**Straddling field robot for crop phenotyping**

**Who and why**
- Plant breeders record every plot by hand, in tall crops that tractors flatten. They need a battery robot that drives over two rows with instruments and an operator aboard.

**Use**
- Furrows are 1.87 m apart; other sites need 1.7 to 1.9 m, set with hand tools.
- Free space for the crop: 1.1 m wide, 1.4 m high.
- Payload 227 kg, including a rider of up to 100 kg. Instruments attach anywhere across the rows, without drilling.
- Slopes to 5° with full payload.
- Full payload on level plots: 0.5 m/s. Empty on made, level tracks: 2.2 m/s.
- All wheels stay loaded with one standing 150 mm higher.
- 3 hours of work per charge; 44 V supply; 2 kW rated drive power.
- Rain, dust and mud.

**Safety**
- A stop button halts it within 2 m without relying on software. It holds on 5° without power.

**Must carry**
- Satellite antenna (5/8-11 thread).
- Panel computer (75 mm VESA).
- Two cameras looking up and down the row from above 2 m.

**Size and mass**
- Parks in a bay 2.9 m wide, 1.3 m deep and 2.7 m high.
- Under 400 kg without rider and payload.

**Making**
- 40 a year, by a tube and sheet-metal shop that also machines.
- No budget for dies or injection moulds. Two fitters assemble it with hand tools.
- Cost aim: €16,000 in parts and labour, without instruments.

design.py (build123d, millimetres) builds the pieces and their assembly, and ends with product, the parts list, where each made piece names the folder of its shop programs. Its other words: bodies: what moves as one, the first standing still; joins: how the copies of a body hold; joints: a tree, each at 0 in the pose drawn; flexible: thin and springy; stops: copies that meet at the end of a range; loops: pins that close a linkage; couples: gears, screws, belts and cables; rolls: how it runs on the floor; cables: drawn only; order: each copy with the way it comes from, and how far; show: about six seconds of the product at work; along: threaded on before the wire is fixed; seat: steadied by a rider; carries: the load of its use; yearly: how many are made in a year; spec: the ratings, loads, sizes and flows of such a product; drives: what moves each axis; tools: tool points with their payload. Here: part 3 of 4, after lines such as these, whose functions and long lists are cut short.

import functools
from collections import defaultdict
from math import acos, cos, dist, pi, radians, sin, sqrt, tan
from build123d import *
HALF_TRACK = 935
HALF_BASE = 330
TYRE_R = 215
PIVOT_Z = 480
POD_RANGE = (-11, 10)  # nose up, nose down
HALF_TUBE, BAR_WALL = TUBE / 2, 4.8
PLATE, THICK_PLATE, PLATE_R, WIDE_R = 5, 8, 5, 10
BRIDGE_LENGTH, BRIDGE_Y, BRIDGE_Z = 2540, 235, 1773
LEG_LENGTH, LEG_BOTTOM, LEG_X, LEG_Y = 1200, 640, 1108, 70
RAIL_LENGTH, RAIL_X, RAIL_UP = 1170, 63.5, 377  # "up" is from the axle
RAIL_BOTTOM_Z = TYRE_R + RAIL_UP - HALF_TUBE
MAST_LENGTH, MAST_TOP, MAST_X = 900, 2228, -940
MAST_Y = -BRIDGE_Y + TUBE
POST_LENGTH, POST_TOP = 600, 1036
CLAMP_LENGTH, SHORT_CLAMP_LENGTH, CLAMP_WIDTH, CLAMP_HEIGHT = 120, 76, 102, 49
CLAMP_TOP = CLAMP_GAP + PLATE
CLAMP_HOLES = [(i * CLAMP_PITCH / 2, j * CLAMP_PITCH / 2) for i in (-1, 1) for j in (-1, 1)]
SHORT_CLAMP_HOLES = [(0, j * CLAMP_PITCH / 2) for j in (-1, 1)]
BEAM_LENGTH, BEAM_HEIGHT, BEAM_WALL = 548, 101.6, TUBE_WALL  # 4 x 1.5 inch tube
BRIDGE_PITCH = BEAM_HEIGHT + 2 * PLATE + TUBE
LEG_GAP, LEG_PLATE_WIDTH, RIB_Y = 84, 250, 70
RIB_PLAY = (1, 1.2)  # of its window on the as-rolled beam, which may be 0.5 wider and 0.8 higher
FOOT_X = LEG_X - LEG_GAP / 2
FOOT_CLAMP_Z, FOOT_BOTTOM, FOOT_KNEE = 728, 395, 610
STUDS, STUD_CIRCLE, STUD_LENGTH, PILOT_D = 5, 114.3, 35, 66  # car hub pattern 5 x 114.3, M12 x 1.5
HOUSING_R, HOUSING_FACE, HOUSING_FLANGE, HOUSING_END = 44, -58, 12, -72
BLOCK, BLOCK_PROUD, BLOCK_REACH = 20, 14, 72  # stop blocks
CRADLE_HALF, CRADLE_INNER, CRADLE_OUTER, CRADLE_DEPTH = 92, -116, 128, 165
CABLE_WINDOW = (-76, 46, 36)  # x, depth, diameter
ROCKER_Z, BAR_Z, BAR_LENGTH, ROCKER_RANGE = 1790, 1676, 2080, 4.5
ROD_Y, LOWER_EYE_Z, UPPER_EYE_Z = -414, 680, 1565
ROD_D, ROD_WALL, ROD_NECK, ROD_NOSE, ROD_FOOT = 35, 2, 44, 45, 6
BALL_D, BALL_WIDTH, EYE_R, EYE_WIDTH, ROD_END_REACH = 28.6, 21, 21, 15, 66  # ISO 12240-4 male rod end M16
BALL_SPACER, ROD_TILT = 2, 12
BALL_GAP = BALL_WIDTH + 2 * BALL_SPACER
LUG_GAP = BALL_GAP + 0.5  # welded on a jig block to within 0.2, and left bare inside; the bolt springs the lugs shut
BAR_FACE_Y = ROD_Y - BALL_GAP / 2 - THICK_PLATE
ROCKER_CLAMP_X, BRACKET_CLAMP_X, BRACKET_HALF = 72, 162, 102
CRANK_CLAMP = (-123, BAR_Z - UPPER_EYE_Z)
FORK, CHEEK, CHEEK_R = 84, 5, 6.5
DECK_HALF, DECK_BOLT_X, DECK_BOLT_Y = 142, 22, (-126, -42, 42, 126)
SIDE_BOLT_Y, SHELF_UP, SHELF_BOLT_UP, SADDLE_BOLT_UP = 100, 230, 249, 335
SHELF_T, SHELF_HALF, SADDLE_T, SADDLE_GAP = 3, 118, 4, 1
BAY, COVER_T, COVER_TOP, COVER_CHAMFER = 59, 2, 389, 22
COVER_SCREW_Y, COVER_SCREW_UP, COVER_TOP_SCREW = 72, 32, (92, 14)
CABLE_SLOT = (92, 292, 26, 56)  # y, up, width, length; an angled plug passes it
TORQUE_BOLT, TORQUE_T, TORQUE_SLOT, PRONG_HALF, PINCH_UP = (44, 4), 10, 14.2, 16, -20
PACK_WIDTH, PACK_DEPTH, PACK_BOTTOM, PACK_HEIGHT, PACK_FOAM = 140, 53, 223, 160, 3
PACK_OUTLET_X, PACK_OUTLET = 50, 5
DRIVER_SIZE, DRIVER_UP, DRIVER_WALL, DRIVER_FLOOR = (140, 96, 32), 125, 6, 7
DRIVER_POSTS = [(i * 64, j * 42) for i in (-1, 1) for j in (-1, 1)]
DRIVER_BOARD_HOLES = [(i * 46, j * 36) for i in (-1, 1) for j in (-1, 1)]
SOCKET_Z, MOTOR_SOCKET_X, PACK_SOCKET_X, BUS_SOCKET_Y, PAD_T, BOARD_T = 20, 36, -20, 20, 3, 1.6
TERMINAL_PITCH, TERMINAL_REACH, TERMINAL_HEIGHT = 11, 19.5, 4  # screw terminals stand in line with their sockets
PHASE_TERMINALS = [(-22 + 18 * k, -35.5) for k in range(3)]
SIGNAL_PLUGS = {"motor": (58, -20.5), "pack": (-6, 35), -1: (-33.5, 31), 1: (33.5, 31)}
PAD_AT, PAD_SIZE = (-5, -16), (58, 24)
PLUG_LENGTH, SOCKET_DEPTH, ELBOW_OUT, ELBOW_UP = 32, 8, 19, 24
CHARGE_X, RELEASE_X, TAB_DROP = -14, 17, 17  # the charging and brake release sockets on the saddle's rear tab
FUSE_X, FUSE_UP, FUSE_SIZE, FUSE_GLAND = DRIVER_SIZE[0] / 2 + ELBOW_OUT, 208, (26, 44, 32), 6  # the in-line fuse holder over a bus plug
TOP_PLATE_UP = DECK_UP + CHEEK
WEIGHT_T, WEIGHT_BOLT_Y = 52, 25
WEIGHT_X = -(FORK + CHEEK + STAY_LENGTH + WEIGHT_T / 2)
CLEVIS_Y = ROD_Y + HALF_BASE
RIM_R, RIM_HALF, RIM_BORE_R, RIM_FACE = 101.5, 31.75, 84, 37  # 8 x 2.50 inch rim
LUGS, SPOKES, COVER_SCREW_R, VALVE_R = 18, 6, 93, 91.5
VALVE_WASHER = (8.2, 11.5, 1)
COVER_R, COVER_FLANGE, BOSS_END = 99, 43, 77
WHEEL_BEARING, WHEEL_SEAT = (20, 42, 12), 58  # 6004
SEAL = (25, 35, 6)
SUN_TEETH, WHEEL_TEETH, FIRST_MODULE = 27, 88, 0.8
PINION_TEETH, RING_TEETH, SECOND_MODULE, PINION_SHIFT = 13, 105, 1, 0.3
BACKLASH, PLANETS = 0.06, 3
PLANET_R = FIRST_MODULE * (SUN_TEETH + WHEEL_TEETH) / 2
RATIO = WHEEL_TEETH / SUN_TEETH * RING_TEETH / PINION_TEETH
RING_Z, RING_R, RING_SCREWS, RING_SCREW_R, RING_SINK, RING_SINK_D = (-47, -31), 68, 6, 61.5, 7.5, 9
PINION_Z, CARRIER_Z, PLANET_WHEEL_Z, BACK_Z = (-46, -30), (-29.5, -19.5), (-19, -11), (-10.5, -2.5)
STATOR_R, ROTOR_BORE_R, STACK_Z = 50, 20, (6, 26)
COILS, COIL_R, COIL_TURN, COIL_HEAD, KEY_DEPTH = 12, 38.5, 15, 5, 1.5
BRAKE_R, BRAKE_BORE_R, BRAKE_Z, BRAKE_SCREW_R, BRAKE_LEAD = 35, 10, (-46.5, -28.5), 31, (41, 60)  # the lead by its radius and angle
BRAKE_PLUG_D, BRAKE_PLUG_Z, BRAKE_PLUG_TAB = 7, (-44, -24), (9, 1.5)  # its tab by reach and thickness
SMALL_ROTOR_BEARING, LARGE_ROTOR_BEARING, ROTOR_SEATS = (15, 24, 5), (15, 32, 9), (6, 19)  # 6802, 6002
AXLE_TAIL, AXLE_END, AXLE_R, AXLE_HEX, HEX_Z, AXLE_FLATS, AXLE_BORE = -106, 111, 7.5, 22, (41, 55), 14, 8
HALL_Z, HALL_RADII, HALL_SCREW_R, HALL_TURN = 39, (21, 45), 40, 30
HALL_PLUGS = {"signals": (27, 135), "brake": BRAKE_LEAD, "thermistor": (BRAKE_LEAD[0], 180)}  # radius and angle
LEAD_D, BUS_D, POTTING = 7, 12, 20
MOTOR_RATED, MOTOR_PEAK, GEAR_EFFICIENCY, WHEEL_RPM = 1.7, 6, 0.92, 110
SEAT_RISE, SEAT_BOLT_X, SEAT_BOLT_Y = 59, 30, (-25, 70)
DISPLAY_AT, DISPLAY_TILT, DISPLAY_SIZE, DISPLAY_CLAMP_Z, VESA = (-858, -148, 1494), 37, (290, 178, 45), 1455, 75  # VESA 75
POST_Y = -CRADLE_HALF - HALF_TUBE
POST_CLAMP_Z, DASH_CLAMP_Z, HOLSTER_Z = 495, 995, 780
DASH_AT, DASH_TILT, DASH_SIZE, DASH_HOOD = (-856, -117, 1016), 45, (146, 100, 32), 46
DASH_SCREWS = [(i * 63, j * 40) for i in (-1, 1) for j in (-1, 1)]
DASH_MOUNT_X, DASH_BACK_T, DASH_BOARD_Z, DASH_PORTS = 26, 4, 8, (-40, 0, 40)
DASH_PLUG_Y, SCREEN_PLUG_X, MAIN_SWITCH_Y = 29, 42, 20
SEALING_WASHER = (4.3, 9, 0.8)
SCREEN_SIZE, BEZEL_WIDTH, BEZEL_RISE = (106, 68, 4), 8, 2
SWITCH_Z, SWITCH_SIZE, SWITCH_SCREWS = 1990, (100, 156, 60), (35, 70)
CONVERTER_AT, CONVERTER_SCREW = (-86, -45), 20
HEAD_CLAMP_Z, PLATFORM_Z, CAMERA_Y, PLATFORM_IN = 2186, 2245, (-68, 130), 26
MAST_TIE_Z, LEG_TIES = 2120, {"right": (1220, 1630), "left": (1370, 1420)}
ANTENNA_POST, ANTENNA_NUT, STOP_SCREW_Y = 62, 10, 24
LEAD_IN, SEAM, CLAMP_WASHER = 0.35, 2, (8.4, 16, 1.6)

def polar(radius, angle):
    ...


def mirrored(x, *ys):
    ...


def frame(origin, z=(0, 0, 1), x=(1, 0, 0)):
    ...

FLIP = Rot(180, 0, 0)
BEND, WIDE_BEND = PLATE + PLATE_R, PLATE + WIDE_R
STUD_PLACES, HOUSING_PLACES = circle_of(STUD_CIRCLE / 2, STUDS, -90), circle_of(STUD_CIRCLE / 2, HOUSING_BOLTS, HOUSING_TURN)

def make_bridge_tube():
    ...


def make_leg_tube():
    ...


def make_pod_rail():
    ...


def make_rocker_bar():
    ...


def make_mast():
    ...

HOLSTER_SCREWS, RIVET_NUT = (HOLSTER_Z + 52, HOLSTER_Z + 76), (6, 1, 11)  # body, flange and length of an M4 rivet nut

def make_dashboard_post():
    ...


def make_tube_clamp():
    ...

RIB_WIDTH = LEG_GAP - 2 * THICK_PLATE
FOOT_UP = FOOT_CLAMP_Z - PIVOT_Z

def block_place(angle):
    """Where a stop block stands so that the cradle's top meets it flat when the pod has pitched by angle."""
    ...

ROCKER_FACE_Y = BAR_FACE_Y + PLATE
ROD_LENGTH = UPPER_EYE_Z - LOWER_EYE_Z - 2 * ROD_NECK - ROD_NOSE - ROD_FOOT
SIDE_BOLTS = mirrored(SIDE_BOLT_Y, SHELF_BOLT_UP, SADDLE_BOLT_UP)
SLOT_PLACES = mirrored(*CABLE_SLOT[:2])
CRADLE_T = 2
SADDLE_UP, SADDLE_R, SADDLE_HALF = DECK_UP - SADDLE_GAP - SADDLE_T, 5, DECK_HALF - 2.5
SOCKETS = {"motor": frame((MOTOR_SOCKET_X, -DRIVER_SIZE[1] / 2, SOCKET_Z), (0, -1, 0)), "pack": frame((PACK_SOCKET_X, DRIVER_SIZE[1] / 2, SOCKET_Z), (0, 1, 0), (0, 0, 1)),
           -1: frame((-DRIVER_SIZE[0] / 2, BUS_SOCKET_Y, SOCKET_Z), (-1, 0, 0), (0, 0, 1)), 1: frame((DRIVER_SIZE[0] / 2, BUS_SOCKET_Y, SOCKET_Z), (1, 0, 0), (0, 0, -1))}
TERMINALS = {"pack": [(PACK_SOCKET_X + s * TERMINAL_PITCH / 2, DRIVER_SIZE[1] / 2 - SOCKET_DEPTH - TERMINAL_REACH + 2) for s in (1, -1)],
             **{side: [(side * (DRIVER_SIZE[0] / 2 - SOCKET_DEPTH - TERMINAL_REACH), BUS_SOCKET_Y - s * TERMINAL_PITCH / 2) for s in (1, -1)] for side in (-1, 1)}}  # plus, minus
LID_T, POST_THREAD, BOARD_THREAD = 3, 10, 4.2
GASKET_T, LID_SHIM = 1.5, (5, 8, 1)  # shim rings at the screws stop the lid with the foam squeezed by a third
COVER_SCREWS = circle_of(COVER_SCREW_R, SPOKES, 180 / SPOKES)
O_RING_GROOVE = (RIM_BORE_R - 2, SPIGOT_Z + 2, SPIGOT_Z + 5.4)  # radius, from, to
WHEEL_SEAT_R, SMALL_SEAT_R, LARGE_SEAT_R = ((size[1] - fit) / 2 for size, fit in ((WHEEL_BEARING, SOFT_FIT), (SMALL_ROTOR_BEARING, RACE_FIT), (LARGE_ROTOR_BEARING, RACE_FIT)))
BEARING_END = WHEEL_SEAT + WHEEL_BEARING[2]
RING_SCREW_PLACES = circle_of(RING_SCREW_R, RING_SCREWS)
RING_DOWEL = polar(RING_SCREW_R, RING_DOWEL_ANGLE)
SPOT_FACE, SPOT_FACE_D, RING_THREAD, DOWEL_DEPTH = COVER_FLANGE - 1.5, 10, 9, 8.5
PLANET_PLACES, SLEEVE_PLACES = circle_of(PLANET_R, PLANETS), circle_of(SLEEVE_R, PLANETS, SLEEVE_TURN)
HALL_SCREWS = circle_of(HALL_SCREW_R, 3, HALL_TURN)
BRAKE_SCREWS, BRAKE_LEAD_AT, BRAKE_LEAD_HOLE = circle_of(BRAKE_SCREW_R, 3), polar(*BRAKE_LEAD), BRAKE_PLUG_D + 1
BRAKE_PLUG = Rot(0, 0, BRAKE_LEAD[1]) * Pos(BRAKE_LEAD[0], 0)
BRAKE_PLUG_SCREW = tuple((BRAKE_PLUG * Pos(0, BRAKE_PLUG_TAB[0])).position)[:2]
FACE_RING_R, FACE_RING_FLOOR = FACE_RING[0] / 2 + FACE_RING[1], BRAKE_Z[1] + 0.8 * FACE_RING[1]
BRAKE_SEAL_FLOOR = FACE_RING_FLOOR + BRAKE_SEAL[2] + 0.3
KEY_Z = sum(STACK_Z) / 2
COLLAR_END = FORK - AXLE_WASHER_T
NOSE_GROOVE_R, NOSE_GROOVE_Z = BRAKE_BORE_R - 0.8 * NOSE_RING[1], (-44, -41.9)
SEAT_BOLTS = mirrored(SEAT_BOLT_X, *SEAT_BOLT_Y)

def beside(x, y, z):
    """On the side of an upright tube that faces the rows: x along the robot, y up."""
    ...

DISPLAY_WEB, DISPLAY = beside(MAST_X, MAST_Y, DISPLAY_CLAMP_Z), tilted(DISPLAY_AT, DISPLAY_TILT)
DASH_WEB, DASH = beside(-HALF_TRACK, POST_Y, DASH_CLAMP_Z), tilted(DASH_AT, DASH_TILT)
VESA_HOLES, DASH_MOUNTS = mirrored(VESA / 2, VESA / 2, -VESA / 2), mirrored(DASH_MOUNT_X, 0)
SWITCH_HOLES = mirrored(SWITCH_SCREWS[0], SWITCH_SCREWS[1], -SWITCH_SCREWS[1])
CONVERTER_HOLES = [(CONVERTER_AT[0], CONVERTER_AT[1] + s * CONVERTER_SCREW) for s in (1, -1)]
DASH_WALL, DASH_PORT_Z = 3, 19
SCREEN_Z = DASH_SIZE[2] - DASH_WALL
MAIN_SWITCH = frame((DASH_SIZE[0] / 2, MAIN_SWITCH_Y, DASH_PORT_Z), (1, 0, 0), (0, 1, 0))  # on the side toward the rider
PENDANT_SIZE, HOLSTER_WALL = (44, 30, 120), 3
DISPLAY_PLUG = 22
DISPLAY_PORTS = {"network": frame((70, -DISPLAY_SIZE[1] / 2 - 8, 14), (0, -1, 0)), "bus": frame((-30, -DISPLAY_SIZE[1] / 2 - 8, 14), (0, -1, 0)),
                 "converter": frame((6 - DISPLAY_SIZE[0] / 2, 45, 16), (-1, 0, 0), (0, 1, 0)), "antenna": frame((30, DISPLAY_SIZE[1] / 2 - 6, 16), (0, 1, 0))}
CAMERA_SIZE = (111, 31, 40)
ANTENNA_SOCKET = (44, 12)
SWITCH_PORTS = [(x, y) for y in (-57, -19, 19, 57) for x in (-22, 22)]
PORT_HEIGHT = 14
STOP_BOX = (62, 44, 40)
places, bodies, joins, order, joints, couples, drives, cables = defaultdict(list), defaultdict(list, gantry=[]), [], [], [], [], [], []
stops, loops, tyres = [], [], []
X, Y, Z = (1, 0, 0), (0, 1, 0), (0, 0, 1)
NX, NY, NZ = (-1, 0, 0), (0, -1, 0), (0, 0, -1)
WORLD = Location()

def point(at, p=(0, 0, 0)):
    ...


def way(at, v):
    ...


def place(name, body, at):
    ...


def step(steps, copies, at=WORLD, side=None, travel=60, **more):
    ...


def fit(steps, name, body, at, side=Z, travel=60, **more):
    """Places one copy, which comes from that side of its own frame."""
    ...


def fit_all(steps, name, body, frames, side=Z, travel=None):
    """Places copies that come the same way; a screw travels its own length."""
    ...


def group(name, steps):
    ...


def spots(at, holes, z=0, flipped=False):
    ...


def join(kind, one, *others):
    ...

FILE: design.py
# A clamp's floor is drawn down solid by its M8 bolts at 23 N m, so they keep their full preload. The floor's bending limits the squeeze on the tube to 17 kN,
# half of what its walls bear at one edge; at a friction of 0.2 the clamp then holds with 7 kN along the tube. It is drawn before that last 0.6 mm
# Every screw in a tapped hole or clinch nut, and the outer axle nuts (100 N m), are set with thread locker.
def clamp(steps, body, tube, at, through=0, name="Tube clamp", washers=None):
    """A clamp over a tube on the face at, with bolts and nuts through that much plate, or bolts into a thick tapped one. washers lie on the "clamp" or on the "plate"."""
    holes = CLAMP_HOLES if name == "Tube clamp" else SHORT_CLAMP_HOLES
    join("clamp", fit(steps, name, body, at, Z, CLAMP_HEIGHT + 5), *[tube] * bool(tube))
    if washers:
        fit_all(steps, "Washer M8", body, spots(at, holes, CLAMP_TOP) if washers == "clamp" else spots(at, holes, -through, True), travel=CLAMP_HEIGHT)
    top = at * Pos(0, 0, CLAMP_WASHER[2] * (washers == "clamp"))
    if through:
        clamp_bolts(steps, body, at, holes, through + CLAMP_WASHER[2] * (washers == "plate"))
        clamp_nuts(steps, body, top, holes)
    else:
        fit_all(steps, "Hex bolt M8x16", body, spots(top, holes, CLAMP_TOP), travel=CLAMP_HEIGHT + 10)


def clamp_bolts(steps, body, at, holes, through=PLATE):
    fit_all(steps, "Hex bolt M8x25", body, spots(at, holes, -through, True))


def clamp_nuts(steps, body, at, holes):
    fit_all(steps, "Lock nut M8", body, spots(at, holes, CLAMP_TOP), travel=CLAMP_HEIGHT)


def plugs(steps, body, at, length, tube, ends=(1, -1), name="Tube plug"):
    for end in ends:
        join("press", fit(steps, name, body, at * frame((end * length / 2, 0, 0), (end, 0, 0), Y), travel=20), tube)


def bearing(steps, name, at, inner_body, outer_body, side, travel):
    races = place(f"Bearing {name} inner race", inner_body, at), place(f"Bearing {name} outer race", outer_body, at)
    step(steps, races, at, side, travel)
    return races


def hinge(name, on, moves, at, axis, **more):
    joints.append({"name": name, "type": "hinge", "on": on, "moves": moves, "at": point(at), "axis": list(axis), **more})


def along(body, at, *points):
    """Points of a cable on one body: (x, y, z), or (x, y, z, direction)."""
    return [[body, point(at, p[:3]), way(at, p[3]) if len(p) == 4 else None] for p in points]


def backward(run):
    return [[body, p, heading and [-c for c in heading]] for body, p, heading in reversed(run)]


def cable(d, run, finish="black rubber"):
    for k, spot in enumerate(run):
        if spot[2] is None:
            here = Vector(*spot[1])
            spot[2] = [round(c, 4) for c in ((here - Vector(*run[k - 1][1])).normalized() + (Vector(*run[k + 1][1]) - here).normalized()).normalized()]
    cables.append({"d": d, "finish": finish, "through": run})


def weld_up(name, parts):
    """A weldment, as a group: (piece, body, place, side it comes from, numbers of the earlier parts that it is welded to)."""
    steps, made = [], []
    for piece, body, at, side, to in parts:
        made.append(fit(steps, piece, body, at, side, 320))
        join("weld", made[-1], *[made[k] for k in to])  # MIG fillets
    return group(name, steps), made


def fit_pivot(steps, at, spindle_body, housing_body, plate):
    """The hub goes into its plate, and is bolted from behind."""
    step(steps, [place("Pivot spindle", spindle_body, at), place("Pivot housing", housing_body, at)], at, Z, 120)
    fit_all(steps, "Hex bolt M10x20", housing_body, spots(at, HOUSING_PLACES, HOUSING_FACE - plate, True))


def nut_studs(steps, at, body, plate):
    fit_all(steps, "Stud nut M12", body, spots(at, STUD_PLACES, plate), travel=STUD_LENGTH)

def build_wheel(name, at, pod, tread):
    """The geared hub in its tyre, as a group. The axle, motor housing and carrier stand still; the ring gear turns the wheel."""
    wheel, rotor = f"{name} wheel", f"{name} rotor"
    hinge(wheel, pod, wheel, at, X)
    hinge(rotor, pod, rotor, at, X)

    spinner = []
    sun = fit(spinner, "Sun hub", rotor, at * Rot(0, 0, 180), None)
    magnets = fit(spinner, "Magnet rotor", rotor, at * Pos(0, 0, STACK_Z[0]), NZ)
    join("glue", magnets, sun)
    rotor_races = [bearing(spinner, size, at * Pos(0, 0, seat), pod, rotor, Z, 30) for size, seat in zip(("6802", "6002"), ROTOR_SEATS)]

    train, back, planets = [], [], []
    carrier = fit(train, "Carrier plate", pod, at, None)
    join("press", carrier, *fit_all(train, "Needle bearing HK1010", pod, spots(at, PLANET_PLACES, CARRIER_Z[0]), Z, 15))
    # A pin through each wheel's timing hole and the carrier plate holds the planets in phase until they are in mesh with the sun.
    for k in range(PLANETS):
        planet, seat = f"{name} planet {k + 1}", at * Rot(0, 0, 360 * k / PLANETS) * Pos(PLANET_R, 0)
        hinge(planet, pod, planet, seat, X)
        planets.append((planet, fit(train, "Planet pinion", planet, seat, NZ, 35), fit(train, "Planet wheel", planet, seat, Z, 25)))
        join("press", *planets[-1][1:])
    carrier_back = fit(back, "Carrier back", pod, at, None)
    join("press", carrier_back, *fit_all(back, "Needle bearing HK0808", pod, spots(at, PLANET_PLACES, BACK_Z[0]), NZ, 15))

    core = []
    housing = fit(core, "Motor housing", pod, at, None)
    axle = fit(core, "Axle", pod, at, Z, 170)
    join("press", axle, housing)  # the housing is warmed to 180 C and shrunk onto the hexagon, against the collar, with retaining compound
    # The brake's extension lead is plugged into the Hall board while the housing is open. The stator goes over it, and it is laid into a slot; its far plug passes both carrier plates.
    fit(core, "Hall board", pod, at * Pos(0, 0, HALL_Z) * FLIP)
    fit_all(core, "Cap screw M3x6", pod, spots(at, HALL_SCREWS, HALL_Z - BOARD_T, True))
    join("press", housing, fit(core, "Spring pin", pod, at * frame((STATOR_R - KEY_DEPTH, 0, KEY_Z), X, Y), Z, 20))
    stator = fit(core, "Stator", pod, at * Pos(0, 0, STACK_Z[0]), NZ)
    join("glue", stator, housing)
    step(core, [group(rotor, spinner)], at, NZ, 140)
    join("press", sun, *[outer for _, outer in rotor_races])
    join("glue", rotor_races[1][0], axle)  # both inner rings slide on; the larger is bonded at the shoulder, and the smaller floats
    step(core, [group(f"{name} carrier back", back)], at, NZ, 110)
    fit_all(core, "Carrier sleeve", pod, spots(at, SLEEVE_PLACES), NZ, 30)
    step(core, [group(f"{name} planets", train)], at, NZ, 110)
    fit_all(core, "Countersunk screw M5x45", pod, spots(at, SLEEVE_PLACES, CARRIER_Z[0], True))
    join("press", carrier, fit(core, "Brake seal", pod, at * Pos(0, 0, BRAKE_SEAL_FLOOR) * FLIP, Z, 90))
    fit(core, "Brake O-ring", pod, at * Pos(0, 0, (BRAKE_Z[1] + FACE_RING_FLOOR) / 2), NZ, 90)
    step(core, [place("Brake", pod, at), place("Brake disc", rotor, at)], at, NZ, 90)
    fit_all(core, "Cap screw M4x25", pod, spots(at, BRAKE_SCREWS, BRAKE_Z[0], True))
    fit(core, "Brake plug", pod, at * BRAKE_PLUG, NZ, 30)
    fit_all(core, "Cap screw M3x8", pod, spots(at, [BRAKE_PLUG_SCREW], CARRIER_Z[0] - BRAKE_PLUG_TAB[1], True))
    nose = []
    fit(nose, "Axle bush", pod, at, None)
    fit(nose, "Bush O-ring", pod, at * Pos(0, 0, sum(NOSE_GROOVE_Z) / 2), Z, 10)
    step(core, [group(f"{name} bush", nose)], at, NZ, 80)
    # Lubricant: 30 g of tacky synthetic NLGI 1 gear grease a hub, in the six needle cups as they go in, and on all teeth once the brake is shut. The ball bearings come sealed and filled.
    join("glue", fit(core, "Potting", pod, at * Pos(0, 0, AXLE_END - POTTING), None, in_place="poured"), axle)

    covers = []
    for side, face in (("outer", at), ("inner", at * FLIP)):
        steps = []
        cover = fit(steps, "Hub cover", wheel, face, None)
        inner, outer = bearing(steps, "6004", face * Pos(0, 0, WHEEL_SEAT), pod, wheel, NZ, 45)
        join("press", cover, outer, fit(steps, "Lip seal", wheel, face * Pos(0, 0, BOSS_END - SEAL[2]), Z, 12))
        fit(steps, "O-ring", wheel, face * Pos(0, 0, sum(O_RING_GROOVE[1:]) / 2), NZ, 12)
        if side == "inner":
            join("press", cover, fit(steps, "Dowel", wheel, at * Pos(*RING_DOWEL, RING_Z[0] - 8), Z, 30))
            ring = fit(steps, "Ring gear", wheel, at, Z, 30)
            fit_all(steps, "Cap screw M5x16", wheel, spots(at, RING_SCREW_PLACES, RING_Z[1] - RING_SINK))
        covers.append((group(f"{name} {side} cover", steps), face))

    steps = []
    rim = fit(steps, "Rim", wheel, at, None)
    tyre = fit(steps, "Tyre", wheel, at * Rot(0, 0 if tread > 0 else 180, 0), None, in_place="opened")  # its beads are levered over the lip and seated by air
    join("press", tyre, rim)
    step(steps, [group(f"{name} core", core)], at, Z, 160)
    for cover, face in covers:
        step(steps, [cover], face, Z, 85)
        fit_all(steps, "Cap screw M5x14", wheel, spots(face, COVER_SCREWS, SPOT_FACE))
    fit(steps, "Valve washer", wheel, at * Pos(VALVE_R, 0, RIM_FACE), Z, 25)
    fit(steps, "Tyre valve", wheel, at * Pos(VALVE_R, 0, RIM_FACE + VALVE_WASHER[2]), Z, 25)
    for (_, face), washer in zip(covers, ("Washer M20", "Large washer M12")):
        fit(steps, "Axle collar", pod, face * Pos(0, 0, BEARING_END), Z, 45)
        fit(steps, washer, pod, face * Pos(0, 0, COLLAR_END), Z, 35)
    fork = at * Pos(0, 0, FORK + CHEEK)
    fit(steps, "Torque plate", pod, fork, Y, 45)
    pinch = fork * frame((0, PINCH_UP, TORQUE_T / 2), X, Y)
    fit_all(steps, "Cap screw M5x40", pod, [pinch * Pos(0, 0, PRONG_HALF)])
    fit(steps, "Lock nut M5", pod, pinch * Pos(0, 0, -PRONG_HALF) * FLIP, Z, 12)

    for planet, pinion, gear in planets:
        couples.append({"follows": planet, "drive": wheel, "ratio": RING_TEETH / PINION_TEETH, "between": [pinion, ring]})
    couples.append({"follows": rotor, "drive": planets[0][0], "ratio": -WHEEL_TEETH / SUN_TEETH, "between": [sun, planets[0][2]]})
    drives.append({"joint": wheel, "by": [stator, magnets], "rated": round(MOTOR_RATED * RATIO * GEAR_EFFICIENCY), "peak": round(MOTOR_PEAK * RATIO * GEAR_EFFICIENCY), "speed": WHEEL_RPM * 6, "brake": True})
    tyres.append([wheel, tyre])
    return group(wheel, steps)


def wire_hub(pod, at):
    """The motor lead parts beside the Hall board: three phases to the coils, and eight fine cores to the board, which passes on the brake's and the thermistor's. The brake unplugs on the carrier's face."""
    split, board, heads = (0, 26, HALL_Z - 5.5), HALL_Z - BOARD_T, STACK_Z[1] + COIL_HEAD
    plug = lambda name: (*polar(*HALL_PLUGS[name]), board, Z)
    for x, angle, heading in ((-1.2, 105, (-0.8, 0.4, -0.45)), (1.2, 75, (0.8, 0.4, -0.45)), (0, 45, (0.7, -0.6, -0.3))):
        cable(2.2, along(pod, at, (x, *split[1:], Y), (*polar(COIL_R, angle), heads, heading)), "copper")
    cable(1.8, along(pod, at, (*split, (-0.6, 0.8, 0)), (-11, 27.5, 30.5, (-0.8, -0.55, -0.2)), plug("signals")))
    cable(1.2, along(pod, at, (*polar(*HALL_PLUGS["thermistor"]), STACK_Z[1], Z), plug("thermistor")))
    cable(1.8, along(pod, at, (*BRAKE_LEAD_AT, BRAKE_PLUG_Z[1], Z), plug("brake")))
    cable(1.8, along(pod, at * BRAKE_PLUG, (-12, 0, BRAKE_Z[0], NZ), (-6, 0, BRAKE_Z[0] - 5.5, X), (0, 0, BRAKE_PLUG_Z[0], Z)))
    return along(pod, at, (*split, NY), (0, 6, 39, (0, -1, 1)), (0, 0, 56, Z), (0, 0, AXLE_END, Z))


def wire_driver(pod, at, board):
    """The sockets' tails: power cores with ring lugs to the screw terminals, and signal cores to their plugs."""
    lug, plug = board + TERMINAL_HEIGHT, lambda port: along(pod, at, (*SIGNAL_PLUGS[port], board + 8, NZ), (*SIGNAL_PLUGS[port], board, NZ))
    tail = lambda port, x, y, z: [[pod, point(at * Pos(x, y, z) * SOCKETS[port], (0, 0, -SOCKET_DEPTH)), way(at * SOCKETS[port], NZ)]]
    for port, terminals in TERMINALS.items():
        inward = way(SOCKETS[port], NZ)
        for s, terminal in zip((1, -1), terminals):
            cable(3, tail(port, *((3 * s, 0) if port == "pack" else (0, -3 * s)), -1) + along(pod, at, (*terminal, lug, inward)))
    for k, terminal in enumerate(PHASE_TERMINALS):
        cable(3, tail("motor", 3.2 * (1 - k), 0, 0) + along(pod, at, (MOTOR_SOCKET_X - 13, -24 - 3.2 * k, SOCKET_Z, NX), (*terminal, lug, (-0.9, -0.4, -0.1))))
    for port in SOCKETS:
        cable(2, tail(port, 0, 0, 5) + plug(port))


def build_driver(name, at, pod):
    """The sealed motor driver, as a group."""
    steps, board_z = [], DRIVER_FLOOR + PAD_T
    case = fit(steps, "Driver case", pod, at, None)
    join("glue", case, fit(steps, "Gap pad", pod, at * Pos(*PAD_AT, DRIVER_FLOOR)))
    fit_all(steps, "Board spacer", pod, spots(at, DRIVER_BOARD_HOLES, DRIVER_FLOOR), Z, 40)
    fit(steps, "Driver board", pod, at * Pos(0, 0, board_z))
    fit_all(steps, "Cap screw M3x8", pod, spots(at, DRIVER_BOARD_HOLES, board_z + BOARD_T))
    for port, socket in SOCKETS.items():
        fit(steps, "Straight plug" if port == "motor" else "Angled plug", pod, at * socket, Z, 12)
    wire_driver(pod, at, board_z + BOARD_T)
    fit(steps, "Driver gasket", pod, at * Pos(0, 0, DRIVER_SIZE[2]), Z, 10)
    fit_all(steps, "Shim ring", pod, spots(at, DRIVER_POSTS, DRIVER_SIZE[2]), Z, 10)
    fit(steps, "Driver lid", pod, at * Pos(0, 0, DRIVER_SIZE[2] + LID_SHIM[2]), Z, 10)
    fit_all(steps, "Button screw M5x12", pod, spots(at, DRIVER_POSTS, DRIVER_SIZE[2] + LID_SHIM[2] + LID_T))
    return group(f"{name} driver", steps)


def bus_plug(pod, bay, side):
    return along(pod, bay, (side * FUSE_X, DRIVER_UP + BUS_SOCKET_Y + ELBOW_UP, SOCKET_Z, Y))


def bus_lead(pod, bay, side, start=None):
    """A bus cable from the driver's plug on that side, or from start, up the bay and in through the cheek to the shelf."""
    x, up = side * CABLE_SLOT[0], CABLE_SLOT[1]
    return (start or bus_plug(pod, bay, side) + along(pod, bay, (x, up - 52, 26, Y))) + along(pod, bay, (x, up - 2, -2.5, (0, 0.55, -0.83)))


def fused_lead(steps, pod, bay, side, fuse):
    """The thin lead at an end of the bus. Its fuse is part of it, a finger's breadth from its plug, so that any module serves at any corner."""
    at, end = bay * Pos(side * FUSE_X, FUSE_UP), FUSE_SIZE[1] / 2 + FUSE_GLAND
    fit(steps, fuse, pod, at)
    fit_all(steps, "Button screw M5x12", pod, spots(at, [(0, 0)], -CHEEK, True))
    cable(BUS_D, bus_plug(pod, bay, side) + along(pod, at, (0, -end, SOCKET_Z, Y)))
    return bus_lead(pod, bay, side, along(pod, at, (0, end, SOCKET_Z, Y)))


def module_faces(at):
    """The wheel's frame, the inside faces of the outer and the inner cheek, and the bay. at is on the axle's middle, with x outward."""
    hub = at * frame((0, 0, 0), X, Y)
    return hub, hub * Pos(0, 0, FORK), at * frame((-FORK, 0, 0), NX, NY), hub * Pos(0, 0, FORK + CHEEK)


def cover_roof(bay):
    return bay * frame((0, COVER_TOP - COVER_T - CRADLE_T, COVER_TOP_SCREW[1]), NY)


def side_bolts(steps, pod, face, proud, holes, flange):
    fit_all(steps, "Hex bolt M6x20", pod, spots(face, holes, proud))
    fit_all(steps, "Lock nut M6", pod, spots(face, holes, -flange, True), travel=14)


def build_fork(steps, name, at, pod, rails, tread, inward, fuse):
    """The fork is closed round the rails: the saddle from below, and a cheek from each side. Gives the bus leads toward the pod's middle and away from it."""
    hub, outer, inner, bay = module_faces(at)
    tray, nutted, half = [], [], []
    driver = build_driver(name, bay * Pos(0, DRIVER_UP), pod)
    cradle = fit(tray, "Pack cradle", pod, bay, None)
    join("press", cradle, *fit_all(tray, "Clinch nut M5", pod, spots(cover_roof(bay), mirrored(COVER_TOP_SCREW[0], 0)), Z, 8))
    tray = group(f"{name} pack cradle", tray)

    top = at * Pos(0, 0, SADDLE_UP) * Rot(0, 0, 0 if tread > 0 else 180)
    saddle = fit(nutted, "Rail saddle", pod, top, None)
    join("press", saddle, *fit_all(nutted, "Clinch nut M8", pod, spots(top, mirrored(DECK_BOLT_X, *DECK_BOLT_Y), 0, True), Z, 8))
    join("clamp", saddle, *rails)

    join("press", fit(half, "Outer cheek", pod, outer, None), *fit_all(half, "Clinch nut M8", pod, spots(outer, mirrored(*TORQUE_BOLT), 0, True), Z, 8))
    fit_all(half, "Slot grommet", pod, spots(outer, SLOT_PLACES), Z, 12)
    step(half, [driver], bay, Z)
    fit_all(half, "Cover spacer", pod, spots(bay, mirrored(COVER_SCREW_Y, COVER_SCREW_UP)), Z, 60)
    fit_all(half, "Button screw M5x12", pod, spots(outer, [(x, DRIVER_UP + y) for x, y in DRIVER_POSTS] + mirrored(COVER_SCREW_Y, COVER_SCREW_UP), 0, True))
    leads = [bus_lead(pod, bay, inward), fused_lead(half, pod, bay, -inward, fuse) if fuse else bus_lead(pod, bay, -inward)]
    step(half, [tray], bay, Z)
    fit(half, "Shelf", pod, at * Pos(0, 0, SHELF_UP), NX, 100)
    side_bolts(half, pod, outer, CHEEK + CRADLE_T, SIDE_BOLTS[:2], SHELF_T)

    step(steps, [group(f"{name} saddle", nutted)], at, NZ, 80)
    step(steps, [group(f"{name} outer half", half)], at, X, 200)
    fit(steps, "Inner cheek", pod, inner, Z, 100)
    side_bolts(steps, pod, inner, CHEEK, SIDE_BOLTS[:2], SHELF_T)
    fit(steps, "Top plate", pod, at * Pos(0, 0, TOP_PLATE_UP))
    return leads


def finish_module(steps, name, at, pod, tread, inward):
    """With the rails clamped by the top screws: the saddle's bolts, the wheel, the weight on its stay, the pack and the cover."""
    hub, outer, inner, bay = module_faces(at)
    for face, proud in ((outer, CHEEK + CRADLE_T), (inner, CHEEK)):
        side_bolts(steps, pod, face, proud, SIDE_BOLTS[2:], SADDLE_T)
    step(steps, [build_wheel(name, hub, pod, tread)], at, NZ, 260)
    fit_all(steps, "Hex bolt M8x20", pod, spots(bay, mirrored(*TORQUE_BOLT), TORQUE_T))
    fit(steps, "Axle nut M20", pod, bay * Pos(0, 0, TORQUE_T), Z, 20)
    fit(steps, "Washer M12", pod, inner * Pos(0, 0, CHEEK), Z, 20)
    fit(steps, "Lock nut M12", pod, inner * Pos(0, 0, CHEEK + 2.5), Z, 20)

    hanger = at * Pos(WEIGHT_X, 0, TOP_PLATE_UP) * Rot(0, 0, 90 * inward)
    fit(steps, "Weight stay", pod, inner * Pos(0, SHELF_BOLT_UP, CHEEK), Z, 20)
    fit(steps, "Weight A" if inward < 0 else "Weight B", pod, hanger, (0, inward, 0), 100)
    screw = place("Cap screw M8x60", pod, inner * Pos(0, SHELF_BOLT_UP, -SHELF_T) * FLIP)
    step(steps, [screw], path=[[75 * c for c in way(at, X)], [220 * c for c in way(at, (0, -inward, 0))]])  # it is brought in along the shelf
    fit_all(steps, "Hex bolt M12x25", pod, spots(hanger, mirrored(WEIGHT_BOLT_Y, 0), PLATE))

    pack, padded = bay * Pos(0, PACK_BOTTOM, CRADLE_T), []
    join("glue", fit(padded, "Battery pack", pod, pack, None), fit(padded, "Pack foam", pod, pack * Pos(0, 70, PACK_DEPTH)), fit(padded, "Foam strip", pod, pack * frame((0, PACK_HEIGHT, 10), Y)))
    step(steps, [group(f"{name} pack", padded)], bay, Z)
    fit(steps, "Side cover", pod, bay)
    fit_all(steps, "Button screw M5x10", pod, spots(bay, mirrored(COVER_SCREW_Y, COVER_SCREW_UP), BAY))
    fit_all(steps, "Button screw M5x10", pod, spots(cover_roof(bay), mirrored(COVER_TOP_SCREW[0], 0), -CRADLE_T - COVER_T, True))

    plug, elbow = DRIVER_UP - DRIVER_SIZE[1] / 2 - PLUG_LENGTH, DRIVER_UP + DRIVER_SIZE[1] / 2 + ELBOW_OUT
    cable(LEAD_D, wire_hub(pod, hub) + along(pod, hub, (15, -17, 133, (0.65, -0.75, 0)), (52, -15, 127, (0.6, 0.75, -0.28)), (47, 17, 114)) + along(pod, bay, (MOTOR_SOCKET_X, plug, SOCKET_Z, Y)))
    cable(LEAD_D, along(pod, bay, (PACK_SOCKET_X + ELBOW_UP, elbow, SOCKET_Z, X), (PACK_OUTLET_X - 27, elbow - 1, SOCKET_Z, X), (PACK_OUTLET_X, PACK_BOTTOM - PACK_OUTLET, SOCKET_Z, Y)))


def screw_top(steps, at, pod, rows, name, extra=0):
    """Screws through a module's top and whatever lies on it, into the saddle's clinch nuts."""
    fit_all(steps, name, pod, spots(at, mirrored(DECK_BOLT_X, *rows), TOP_PLATE_UP + PLATE + extra))


def build_seat(steps, at, pod):
    seat = []
    fit(seat, "Seat frame", pod, at, None)
    cushion = fit(seat, "Seat", pod, at * Pos(0, 0, SEAT_RISE))
    fit_all(seat, "Hex bolt M8x16", pod, spots(at, SEAT_BOLTS, SEAT_RISE - PLATE, True))
    step(steps, [group("seat", seat)], at, Z, 100)
    fit_all(steps, "Hex bolt M8x35", pod, spots(at, mirrored(DECK_BOLT_X, *DECK_BOLT_Y[::3]), PLATE))
    return cushion


def build_pod(side, turn, sign):
    """Two modules on their rails, with cradle, pivot and foot. turn swings the right pod's frame round for the left one."""
    pod, steps, leads = f"{side} pod", [], {}
    centre, pivot = turn * Pos(HALF_TRACK, 0, 0), turn * frame((FOOT_X, 0, PIVOT_Z), X, Y)
    webs = [(name, pod, pivot * Pos(0, 0, z - THICK_PLATE), NY, [0, 1, 2]) for name, z in (("Hub plate", HOUSING_FACE), ("Cradle arch", HALF_TRACK + CRADLE_OUTER - FOOT_X))]
    sides = [("Cradle side", pod, centre * frame((0, y, RAIL_BOTTOM_Z), NY), NY, [0]) for y in (CRADLE_HALF, PLATE - CRADLE_HALF)]
    cradle, (deck, *_) = weld_up(f"{side} cradle", [("Cradle top", pod, centre * Pos(0, 0, RAIL_BOTTOM_Z - THICK_PLATE), None, []), *sides, *webs])
    step(steps, [cradle])
    for s in (1, -1):
        fit(steps, "Grommet", pod, centre * frame((CABLE_WINDOW[0], s * (CRADLE_HALF - PLATE), RAIL_BOTTOM_Z - CABLE_WINDOW[1]), (0, s, 0)), Z, 12)
    rails = []
    for x in (RAIL_X, -RAIL_X):
        rail = centre * frame((x, 0, TYRE_R + RAIL_UP), Z, Y)
        rails.append((fit(steps, "Pod rail", pod, rail), rail))
        clamp(steps, pod, rails[-1][0], rail * Pos(0, 0, -HALF_TUBE))
    fit_pivot(steps, pivot, "gantry", pod, THICK_PLATE)
    for end, y in (("front", -HALF_BASE), ("rear", HALF_BASE)):
        at, name = centre * Pos(0, sign * y, TYRE_R), f"{side} {end}"
        upright, inward = Pos(sign * HALF_TRACK, y, TYRE_R), sign * (1 if end == "front" else -1)
        leads[end] = build_fork(steps, name, at, pod, [rail for rail, _ in rails], sign, inward, {"left rear": "Dashboard fuse", "right rear": "Charging fuse"}.get(name))
        top = upright * Pos(0, 0, TOP_PLATE_UP + PLATE)
        if end == "front":
            lugs = [("Clevis lug", pod, Pos(sign * HALF_TRACK + x, ROD_Y, LOWER_EYE_Z) * frame((0, 0, 0), X, Y), Y, [0]) for x in (LUG_GAP / 2, -LUG_GAP / 2 - THICK_PLATE)]
            step(steps, [weld_up(f"{side} clevis", [("Clevis base", pod, top * Pos(0, CLEVIS_Y), None, []), *lugs])[0]], WORLD, Z)
            screw_top(steps, upright, pod, DECK_BOLT_Y[:2], "Button screw M8x35", THICK_PLATE)
            screw_top(steps, upright, pod, DECK_BOLT_Y[3:], "Button screw M8x30")
        elif side == "left":
            seats.append(build_seat(steps, top, pod))
        else:
            screw_top(steps, upright, pod, DECK_BOLT_Y[::3], "Button screw M8x30")
        finish_module(steps, name, at, pod, sign, inward)
    for rail, at in rails:
        plugs(steps, pod, at, RAIL_LENGTH, rail)

    ribs = [("Foot rib", "gantry", turn * frame((FOOT_X + THICK_PLATE, y + PLATE / 2, PIVOT_Z), NY), X, [0]) for y in (RIB_Y, -RIB_Y)]
    flat = pivot if sign > 0 else pivot * Pos(0, 0, THICK_PLATE) * Rot(0, 180, 0)
    blocks = [("Stop block", "gantry", pivot * block_place(sign * angle) * Pos(0, 0, -BLOCK_PROUD), NZ, [0]) for angle in POD_RANGE]
    foot, parts = weld_up(f"{side} foot", [("Foot plate", "gantry", flat, None, []), *ribs, ("Leg plate", "gantry", pivot * Pos(0, FOOT_UP, LEG_GAP - THICK_PLATE), Z, [1, 2]), *blocks])
    step(steps, [foot], pivot, Z)
    nut_studs(steps, pivot, "gantry", THICK_PLATE)
    hinge(pod, "gantry", pod, pivot, X, range=list(POD_RANGE), holds_by="load")
    stops.extend({"joint": pod, "at": angle, "between": [deck, block]} for angle, block in zip(POD_RANGE, parts[-2:]))

    # The bus from module to module, through the cradle's windows, and the outer leads looped over the shelves
    flat, x = Pos(sign * HALF_TRACK, 0, 0), lambda v: sign * v
    window = RAIL_BOTTOM_Z - CABLE_WINDOW[1]
    crossing = lambda s: along(pod, flat, (x(20), s * 222, 528), (x(-48), s * 180, 526), (x(CABLE_WINDOW[0]), s * CRADLE_HALF, window, (0, -s, 0)))
    cable(BUS_D, leads["front"][0] + crossing(-1) + backward(leads["rear"][0] + crossing(1)))
    looped = lambda s: along(pod, flat, (x(30), s * 425, 505), (x(-35), s * 410, 470), (x(-52), s * 345, 458), (x(-10), s * 270, 460), (x(26), s * 200, 480), (x(27), s * 160, 545), (x(27), s * 156, 610, (0, 0, 1)))
    return steps, leads["front"][1] + looped(-1), leads["rear"][1] + (looped(1) if side == "left" else [])


def build_charging_socket(steps, pod, lead):
    """The bus ends between the rear ends of the right pod's rails. The charger takes the end plug's place, and 12 V on the socket beside it frees all four brakes."""
    tab = Pos(HALF_TRACK, HALF_BASE + SADDLE_HALF + SADDLE_R + SADDLE_T, TYRE_R + SADDLE_UP - SADDLE_R - TAB_DROP)
    charge, release = (tab * frame((x, 0, 0), Y) for x in (CHARGE_X, RELEASE_X))
    for at, socket, nut in ((charge, "Bus terminator", "Socket nut M16"), (release, "Release socket", "Socket nut")):
        fit(steps, socket, pod, at, Z, 12)
        fit(steps, nut, pod, at * Pos(0, 0, -SADDLE_T) * FLIP, Z, 8)
    cable(LEAD_D, lead + along(pod, WORLD, (HALF_TRACK + 40, 412, 535), (HALF_TRACK - 6, 425, 570)) + along(pod, charge, (0, 0, -SOCKET_DEPTH, Z)))
    cable(3, along(pod, charge, (6, 0, -SOCKET_DEPTH, NZ)) + along(pod, tab, ((CHARGE_X + 6 + RELEASE_X) / 2, -21, -2, X)) + along(pod, release, (0, 0, -SOCKET_DEPTH, Z)))


BRIDGE_LEVELS, seats = (BRIDGE_Z + BRIDGE_PITCH / 2, BRIDGE_Z - BRIDGE_PITCH / 2), []


def build_dashboard(steps, pod):
    """The post on the left pod, with the dashboard, the stop button and the pendant."""
    post_at = frame((-HALF_TRACK, POST_Y, POST_TOP - POST_LENGTH / 2), Y, Z)
    post = fit(steps, "Dashboard post", pod, post_at, X, 700)
    at = frame((-HALF_TRACK, -CRADLE_HALF, POST_CLAMP_Z), NY, Z)
    step(steps, [place("Tube clamp", pod, at)], path=[[0, -50, 0], [0, 0, -200]])
    clamp_bolts(steps, pod, at, CLAMP_HOLES)
    clamp_nuts(steps, pod, at, CLAMP_HOLES)
    plugs(steps, pod, post_at, POST_LENGTH, post, [1])

    unit = []
    case = fit(unit, "Dashboard case", pod, DASH, None)
    join("press", case, *fit_all(unit, "Insert M4", pod, spots(DASH, DASH_SCREWS, DASH_BOARD_Z + BOARD_T, True), Z, 15))  # melted in hot
    ports = [DASH * frame((x, -DASH_SIZE[1] / 2, DASH_PORT_Z), NY) for x in DASH_PORTS] + [DASH * frame((0, DASH_SIZE[1] / 2, DASH_PORT_Z), Y)]
    for name, port, plug in zip(("Stop plug", "Small plug", "Pendant plug", "Computer plug"), ports, [(x, -DASH_PLUG_Y) for x in DASH_PORTS] + [(0, DASH_PLUG_Y)]):  # each has a coding of its own
        fit(unit, name, pod, port, Z, 12)
        fit(unit, "Socket nut", pod, port * Pos(0, 0, -DASH_WALL) * FLIP, Z, 12)
        cable(3, along(pod, port, (0, 0, -SOCKET_DEPTH, NZ)) + along(pod, DASH, (*plug, DASH_BOARD_Z + BOARD_T, NZ)))
    switch = DASH * MAIN_SWITCH
    step(unit, [place("Main switch", pod, switch), place("Main button", pod, switch)], switch, Z, 20)
    fit(unit, "Socket nut", pod, switch * Pos(0, 0, -DASH_WALL) * FLIP, Z, 15)
    cable(2, along(pod, switch, (0, 0, -16, NZ)) + along(pod, DASH, (SCREEN_PLUG_X + 3, MAIN_SWITCH_Y, DASH_BOARD_Z + BOARD_T, NZ)))
    join("glue", case, fit(unit, "Dashboard screen", pod, DASH * Pos(0, 0, SCREEN_Z - SCREEN_SIZE[2]), NZ, 40))
    fit(unit, "Dashboard board", pod, DASH * Pos(0, 0, DASH_BOARD_Z), NZ, 20)
    lid = []
    back = fit(lid, "Dashboard back", pod, DASH, None)
    join("press", back, *fit_all(lid, "Insert M5", pod, spots(DASH, DASH_MOUNTS, 0, True), Z, 12))  # melted in hot
    fit(lid, "Dashboard gasket", pod, DASH * Pos(0, 0, DASH_BACK_T), Z, 12)
    step(unit, [group("dashboard back", lid)], DASH, NZ, 20)
    fit_all(unit, "Sealing washer", pod, spots(DASH, DASH_SCREWS, 0, True), Z, 5)
    fit_all(unit, "Button screw M4x16", pod, spots(DASH, DASH_SCREWS, -SEALING_WASHER[2], True))
    cable(1, along(pod, DASH, (SCREEN_PLUG_X, 0, SCREEN_Z - SCREEN_SIZE[2], NZ), (SCREEN_PLUG_X, 0, DASH_BOARD_Z + BOARD_T, NZ)))
    unit, desk = group("dashboard", unit), []
    step(desk, [weld_up("dashboard mount", [("Dashboard bracket", pod, DASH_WEB, None, []), ("Dashboard plate", pod, DASH * Pos(0, 0, -PLATE), Z, [0])])[0]])
    web = DASH_WEB * FLIP * Rot(0, 0, 90)
    clamp_bolts(desk, pod, web, SHORT_CLAMP_HOLES)
    stop = frame((-HALF_TRACK - PLATE_R, POST_Y, POST_TOP + 4 + BEND), Z, Y)
    step(desk, [place("Stop box", pod, stop), place("Stop button", pod, stop * Pos(0, 0, STOP_BOX[2] + 6))], stop, Z)
    fit_all(desk, "Button screw M4x12", pod, spots(stop, mirrored(STOP_SCREW_Y, 0), -PLATE, True))
    step(desk, [unit], DASH, Z)
    fit_all(desk, "Hex bolt M5x10", pod, spots(DASH, DASH_MOUNTS, -PLATE, True))
    step(steps, [group("desk", desk)], WORLD, X, 100)
    fit(steps, "Short clamp", pod, web)
    clamp_nuts(steps, pod, web, SHORT_CLAMP_HOLES)

    cup = Pos(-HALF_TRACK, POST_Y + HALF_TUBE + RIVET_NUT[1], HOLSTER_Z)
    join("crimp", post, *fit_all(steps, "Rivet nut", pod, [frame((-HALF_TRACK, POST_Y + HALF_TUBE, z), Y) for z in HOLSTER_SCREWS], Z, 15))
    holster = fit(steps, "Pendant holster", pod, cup, Y)
    fit_all(steps, "Button screw M4x12", pod, [cup * frame((0, HOLSTER_WALL, z - HOLSTER_Z), Y) for z in HOLSTER_SCREWS])
    pendant = cup * Pos(0, PENDANT_SIZE[1] / 2 + HOLSTER_WALL + 3.5, HOLSTER_WALL)
    join("rests", fit(steps, "Pendant", pod, pendant, Z, 42), holster)

    tip = lambda k, *more: along(pod, ports[k], (0, 0, PLUG_LENGTH, Z), *more)
    cable(6, tip(0, (0, -22, 60)) + along(pod, WORLD, (-850, -160, 905), (-885, -165, 862), (-930, -172, 915), (-965, -205, 985), (-962, -215, 1050)) + along(pod, stop, (-STOP_BOX[0] / 2 - 24, 0, 20, X)))
    coil = [(12 * cos(k * pi / 2), 12 * sin(k * pi / 2), 2.5 * k) for k in range(57)]
    cord = along(pod, frame((-805, -70, 905), (-0.35, 0, -1), Y), *coil) + along(pod, WORLD, (-880, -62, 738), (-920, -70, 735))
    cable(4, tip(2, (0, -14, 56)) + cord + along(pod, pendant, (0, 0, 0, Z)))
    return tip(1, (0, -30, 75)), tip(3)

def build_mast(steps):
    """The mast on both front bridge tubes, with the display, the switch, the cameras and the antenna."""
    body, at = "gantry", frame((MAST_X, MAST_Y, MAST_TOP - MAST_LENGTH / 2), Y, Z)
    mast = fit(steps, "Mast", body, at, Z, 100)
    for z in BRIDGE_LEVELS:
        join("clamp", fit(steps, "Tube clamp", body, frame((MAST_X, MAST_Y - HALF_TUBE, z), Y, Z)), mast)
        clamp(steps, body, None, frame((MAST_X, MAST_Y - HALF_TUBE, z), NY), CLAMP_TOP)
    plugs(steps, body, at, MAST_LENGTH, mast)
    onto = FLIP * Rot(0, 0, 90)

    unit = []
    step(unit, [weld_up("display mount", [("Display bracket", body, DISPLAY_WEB, None, []), ("Display plate", body, DISPLAY * Pos(0, 0, -PLATE), Z, [0])])[0]])
    display = place("Display", body, DISPLAY), place("Display glass", body, DISPLAY * Pos(0, 0, DISPLAY_SIZE[2] - 2))
    step(unit, display, DISPLAY, Z)
    join("glue", *display)
    modem = DISPLAY * frame((DISPLAY_SIZE[0] / 2, 55, 25), X, (0, -sin(radians(DISPLAY_TILT)), cos(radians(DISPLAY_TILT))))
    join("glue", display[0], fit(unit, "Modem", body, modem))  # foam tape
    fit_all(unit, "Hex bolt M5x12", body, spots(DISPLAY, VESA_HOLES, -PLATE, True))
    step(steps, [group("display", unit)], WORLD, X, 100)
    clamp(steps, body, mast, DISPLAY_WEB * onto, PLATE)

    unit, plate = [], beside(MAST_X, MAST_Y, SWITCH_Z)
    fit(unit, "Switch plate", body, plate, None)
    switch, converter = plate * Pos(0, 0, THICK_PLATE), plate * Pos(*CONVERTER_AT) * FLIP
    fit(unit, "Network switch", body, switch)
    fit_all(unit, "Button screw M4x16", body, spots(plate, SWITCH_HOLES, 0, True))
    fit(unit, "Converter", body, converter)
    fit_all(unit, "Button screw M4x16", body, spots(plate, CONVERTER_HOLES, THICK_PLATE))
    step(steps, [group("switch", unit)], WORLD, X, 100)
    clamp(steps, body, mast, plate * onto)

    unit, web = [], beside(MAST_X, MAST_Y, HEAD_CLAMP_Z)
    deck = Pos(MAST_X + HALF_TUBE - PLATFORM_IN, MAST_Y, PLATFORM_Z + PLATE)
    fit(unit, "Mast head", body, web, None)
    fit(unit, "Antenna post", body, deck)
    fit_all(unit, "Hex bolt M8x16", body, spots(deck, [(0, 0)], -PLATE, True))
    fit(unit, "Antenna nut", body, deck * Pos(0, 0, ANTENNA_POST - ANTENNA_NUT), Z, 30)
    fit(unit, "Antenna", body, deck * Pos(0, 0, ANTENNA_POST))
    cameras = [deck * Pos(0, y) * Rot(0, 0, 0 if y < 0 else 180) for y in CAMERA_Y]
    for camera in cameras:
        glass = camera * frame((0, 2 - CAMERA_SIZE[1] / 2, CAMERA_SIZE[2] / 2), NY)
        step(unit, [place("Camera", body, camera), place("Camera glass", body, glass)], camera, Z, 10)
        fit_all(unit, "Button screw M6x12", body, spots(camera, [(0, 0)], -PLATE, True))
    step(steps, [group("mast head", unit)], WORLD, X, 100)
    clamp(steps, body, mast, web * onto, PLATE, "Short clamp")

    port = lambda k: along(body, switch, (*SWITCH_PORTS[k], SWITCH_SIZE[2] + PORT_HEIGHT, Z))
    free = lambda *points: along(body, WORLD, *points)
    under = lambda camera, x: along(body, camera, (x, 0, -30), (x, 0, 0, Z))
    green, socket = "#4fae5a rubber", lambda name: along(body, DISPLAY * DISPLAY_PORTS[name], (0, 0, DISPLAY_PLUG, NZ))
    tied = lambda y: (MAST_X - HALF_TUBE - 8, MAST_Y + y, MAST_TIE_Z, Z)
    coil = along(body, frame((-1035, -305, 2012), NY), *[(*polar(44, -90 - 90 * k), 2 * k) for k in range(9)])
    cable(6, port(7) + free((-790, -160, 2030), (-760, -150, 1930), (-775, -150, 1800), (-830, -150, 1680), (-880, -150, 1615), (-960, -135, 1500), (-950, -140, 1370), (-890, -150, 1320), (-800, -125, 1325), (-755, -90, 1365)) + socket("network"), green)
    cable(6, port(4) + free((-805, -235, 2005), (-830, -290, 1975), (-900, -325, 1950), (-975, -310, 1962)) + coil + free((-1090, -300, 2010), (-1050, -250, 2065), (-985, -215, 2080), tied(-3), (-984, -235, 2175)) + under(cameras[0], -40), green)
    cable(6, port(2) + free((-810, -245, 1960), (-860, -325, 1905), (-960, -345, 1890), (-1060, -340, 1905), (-1130, -290, 1935), (-1120, -240, 2005), (-1040, -205, 2045), (-980, -192, 2075), tied(3), (-988, -160, 2175)) + under(cameras[1], 40), green)
    cable(5, port(0) + free((-800, -225, 1920), (-810, -272, 1880), (-900, -310, 1870), (-950, -320, 1890)) + along(body, converter, (0, 31, 30, NY)))
    cable(5, along(body, converter, (0, 0, 60, Z)) + free((-1015, -280, 1915), (-1025, -285, 1800), (-1010, -290, 1620), (-1000, -300, 1420), (-940, -320, 1385), (-885, -345, 1470)) + socket("converter"))
    cable(4, along(body, deck, (ANTENNA_SOCKET[0], 0, ANTENNA_POST + ANTENNA_SOCKET[1], NZ)) + free((-885, -160, 2265), (-905, -128, 2100), (-915, -130, 1900), (-905, -140, 1700), (-915, -125, 1610)) + socket("antenna"))
    tie(steps, mast, frame((MAST_X, MAST_Y, MAST_TIE_Z), Z, NX))
    return socket("bus")


def build_rocker(steps):
    pivot, unit = frame((0, ROCKER_FACE_Y, ROCKER_Z), NY), []
    fit(unit, "Rocker bracket", "gantry", pivot * Pos(0, 0, HOUSING_FACE), None)
    fit_pivot(unit, pivot, "rocker", "gantry", PLATE)
    step(steps, [group("rocker bracket", unit)], WORLD, NY)
    for z in BRIDGE_LEVELS:
        for x in (BRACKET_CLAMP_X, -BRACKET_CLAMP_X):
            clamp(steps, "gantry", None, frame((x, -BRIDGE_Y - HALF_TUBE, z), Y), PLATE, washers="plate")
    unit, at = [], frame((0, BAR_FACE_Y - HALF_TUBE, BAR_Z))
    fit(unit, "Rocker plate", "rocker", pivot, None)
    bar = fit(unit, "Rocker bar", "rocker", at, NY)
    for s in (1, -1):
        clamp(unit, "rocker", bar, frame((s * ROCKER_CLAMP_X, BAR_FACE_Y, BAR_Z), NY), PLATE, washers="clamp")
        crank = frame((s * HALF_TRACK, BAR_FACE_Y + THICK_PLATE * (s > 0), UPPER_EYE_Z), (0, -s, 0), (s, 0, 0))
        fit(unit, "Crank", "rocker", crank, (0, 0, -s))
        clamp(unit, "rocker", bar, frame((s * (HALF_TRACK + CRANK_CLAMP[0]), BAR_FACE_Y, BAR_Z), NY))
    plugs(unit, "rocker", at, BAR_LENGTH, bar, name="Bar plug")
    join("clamp", fit(unit, "Camera arm", "rocker", at * Pos(-ROCKER_CLAMP_X, 0), NY, 40), bar)
    step(steps, [group("rocker", unit)], WORLD, NY)
    nut_studs(steps, pivot, "rocker", PLATE)
    hinge("rocker", "gantry", "rocker", pivot, Y, range=[-ROCKER_RANGE, ROCKER_RANGE])  # the rods end its swing when the pods meet their stops


def build_rod(steps, side, sign):
    """Both ends are right-handed: with the bridge propped and one bolt out, half a turn sets the length by 1 mm."""
    rod, pod, x = f"{side} rod", f"{side} pod", sign * HALF_TRACK
    upper, lower = Pos(x, ROD_Y, UPPER_EYE_Z), Pos(x, ROD_Y, LOWER_EYE_Z) * Rot(0, 0, 90) * FLIP
    tube = Pos(x, ROD_Y, LOWER_EYE_Z + ROD_NECK + ROD_FOOT)
    unit = []
    step(unit, [weld_up(f"{side} rod weldment", [("Rod tube", rod, tube, None, []), ("Rod nose", rod, tube * Pos(0, 0, ROD_LENGTH), Z, [0]), ("Rod foot", rod, tube * FLIP, Z, [0])])[0]])
    for k, (eye, body) in enumerate(((upper, "rocker"), (lower, pod))):
        end = []
        step(end, [place("Rod end", rod, eye), place("Rod end ball", body, eye * Rot(90, 0, 0))])
        for face in (Rot(90, 0, 0), Rot(-90, 0, 0)):
            fit(end, "Ball spacer", body, eye * face * Pos(0, 0, BALL_WIDTH / 2), Z, 10)
        fit(end, "Jam nut M16", rod, eye * Pos(0, 0, -ROD_NECK), NZ, 35)
        step(unit, [group(f"{side} rod end {k + 1}", end)], eye, Z, 30)
    step(steps, [group(rod, unit)], WORLD, Y, 80)
    for at, body, name, gap, behind in ((upper * frame((0, 0, 0), NY), "rocker", "Hex bolt M16x55", BALL_GAP, 0), (Pos(x, ROD_Y, LOWER_EYE_Z) * frame((0, 0, 0), NX, Y), pod, "Hex bolt M16x60", LUG_GAP, THICK_PLATE)):
        fit_all(steps, name, body, [at * Pos(0, 0, gap / 2 + THICK_PLATE)])
        fit(steps, "Lock nut M16", body, at * Pos(0, 0, -gap / 2 - behind) * FLIP, Z, 30)
    joints.append({"name": rod, "type": "ball", "on": "rocker", "moves": rod, "at": point(upper), "axis": [0, 0, 1], "range": [-ROD_TILT, ROD_TILT], "slack": True})  # no play, but free to roll between its balls
    loops.append({"between": [rod, pod], "type": "ball", "at": point(lower), "axis": [1, 0, 0]})


def tie(steps, tube, at):
    join("tie", fit(steps, "Cable tie", "gantry", at, None, in_place="tied"), tube)


def build_robot():
    steps, harness, inner_legs, pads = [], {}, {}, BRIDGE_PITCH / 2 - HALF_TUBE
    for side, turn, sign in (("right", WORLD, 1), ("left", Rot(0, 0, 180), -1)):
        pod, harness[side], rear_lead = build_pod(side, turn, sign)
        if side == "left":
            bus_port, display_port = build_dashboard(pod, "left pod")
        else:
            build_charging_socket(pod, "right pod", rear_lead)
        step(steps, [group(f"{side} pod", pod)], turn, None if sign > 0 else X, 100)
        head = turn * Pos(LEG_X, 0, BRIDGE_Z)
        beam = head * Rot(0, 0, 90)
        parts = [("End beam", "gantry", beam, None, [])]
        parts += [("Beam rib", "gantry", head * frame((0, y - PLATE / 2 * (1 if y > 0 else -1), RIB_PLAY[1] / 2), (0, y, 0)), Z, [0]) for y in (RIB_Y, -RIB_Y)]  # the beam rests in their windows
        parts += [("Leg plate", "gantry", head * frame((s * RIB_WIDTH / 2, 0, 0), (s, 0, 0), Y), Z, [1, 2]) for s in (1, -1)]
        parts += [("Beam pad", "gantry", head * frame((0, y, s * BEAM_HEIGHT / 2), (0, 0, s)), Z, [0]) for y in (BRIDGE_Y, -BRIDGE_Y) for s in (1, -1)]
        end_frame, made = weld_up(f"{side} end frame", parts)
        step(steps, [end_frame], WORLD, Z, 100)
        plugs(steps, "gantry", beam, BEAM_LENGTH, made[0], name="Beam plug")
        for s in (-1, 1):
            for y in (LEG_Y, -LEG_Y):
                face = lambda z: turn * frame((LEG_X + s * LEG_GAP / 2, y, z), (s, 0, 0), Z)
                at = face(LEG_BOTTOM + LEG_LENGTH / 2) * Pos(0, 0, HALF_TUBE)
                tube = fit(steps, "Leg tube", "gantry", at, X, 100)
                if s < 0 and sign * y < 0:
                    inner_legs[side] = tube
                for z in (FOOT_CLAMP_Z, BRIDGE_Z):
                    clamp(steps, "gantry", tube, face(z))
                plugs(steps, "gantry", at, LEG_LENGTH, tube, [1])
    bridge = {}
    for y in (-BRIDGE_Y, BRIDGE_Y):
        for s in (1, -1):
            at = Pos(0, y, BRIDGE_Z + s * BRIDGE_PITCH / 2)
            bridge[y, s] = fit(steps, "Bridge tube", "gantry", at, (0, y, 0), 100)
            for x in (LEG_X, -LEG_X):
                clamp(steps, "gantry", None, frame((x, y, BRIDGE_Z + s * pads), (0, 0, s)), PLATE)
            plugs(steps, "gantry", at, BRIDGE_LENGTH, bridge[y, s])
    build_rocker(steps)
    for side, sign in (("right", 1), ("left", -1)):
        build_rod(steps, side, sign)
    display_plug = build_mast(steps)

    # The harness climbs the inner face of each inner front leg and crosses behind the rocker bracket
    leg_x, gap, low = FOOT_X - HALF_TUBE, HALF_TUBE + BUS_D / 2 + 0.2, BRIDGE_Z - BRIDGE_PITCH / 2
    climb = lambda s: along("gantry", WORLD, (s * 975, -125, 760), (s * 1005, -80, 900), (s * (leg_x - gap), -LEG_Y, 1100, Z), (s * (leg_x - gap), -LEG_Y, 1640, Z))
    over = along("gantry", WORLD, (995, -115, 1692), (940, -185, 1697), (850, gap - BRIDGE_Y, low, NX), (680, gap - BRIDGE_Y, low, NX), (480, -200, 1740), (260, -196, BRIDGE_Z, NX), (-260, -196, BRIDGE_Z, NX), (-480, -225, 1735),
                 (-640, -BRIDGE_Y, low + gap, NX), (-740, -BRIDGE_Y, low + gap, NX), (-835, -180, 1722), (-900, -115, 1712), (-985, -80, 1695))
    cable(BUS_D, harness["right"] + climb(1) + over + backward(harness["left"] + climb(-1)))
    for side, sign in (("right", 1), ("left", -1)):
        for z in LEG_TIES[side]:
            tie(steps, inner_legs[side], frame((sign * leg_x, -LEG_Y, z), Z, (-sign, 0, 0)))
    tie(steps, bridge[-BRIDGE_Y, -1], frame((800, -BRIDGE_Y, low), X, Y))
    tie(steps, bridge[-BRIDGE_Y, -1], frame((-690, -BRIDGE_Y, low), X, Z))
    cable(LEAD_D, rear_lead + along("left pod", WORLD, (-955, 120, 660), (-900, 10, 720), (-850, -85, 800)) + backward(bus_port))
    cable(LEAD_D, display_port + along("left pod", WORLD, (-895, -150, 1130)) + along("gantry", WORLD, (-890, -200, 1240), (-800, -200, 1300), (-750, -182, 1350)) + display_plug)
    order.extend(steps)
    return bridge


BRIDGE = build_robot()


def copies(name, shape):
    return [at * shape for at in places[name]]


if __name__ == "__main__":
    assembly = Compound(children=[
        *copies("Bridge tube", make_bridge_tube()),  # Bridge tube
        *copies("Leg tube", make_leg_tube()),  # Leg tube
        *copies("Pod rail", make_pod_rail()),  # Pod rail
        *copies("Rocker bar", make_rocker_bar()),  # Rocker bar
        *copies("Mast", make_mast()),  # Mast
        *copies("Dashboard post", make_dashboard_post()),  # Dashboard post
        *copies("Tube clamp", make_tube_clamp()),  # Tube clamp
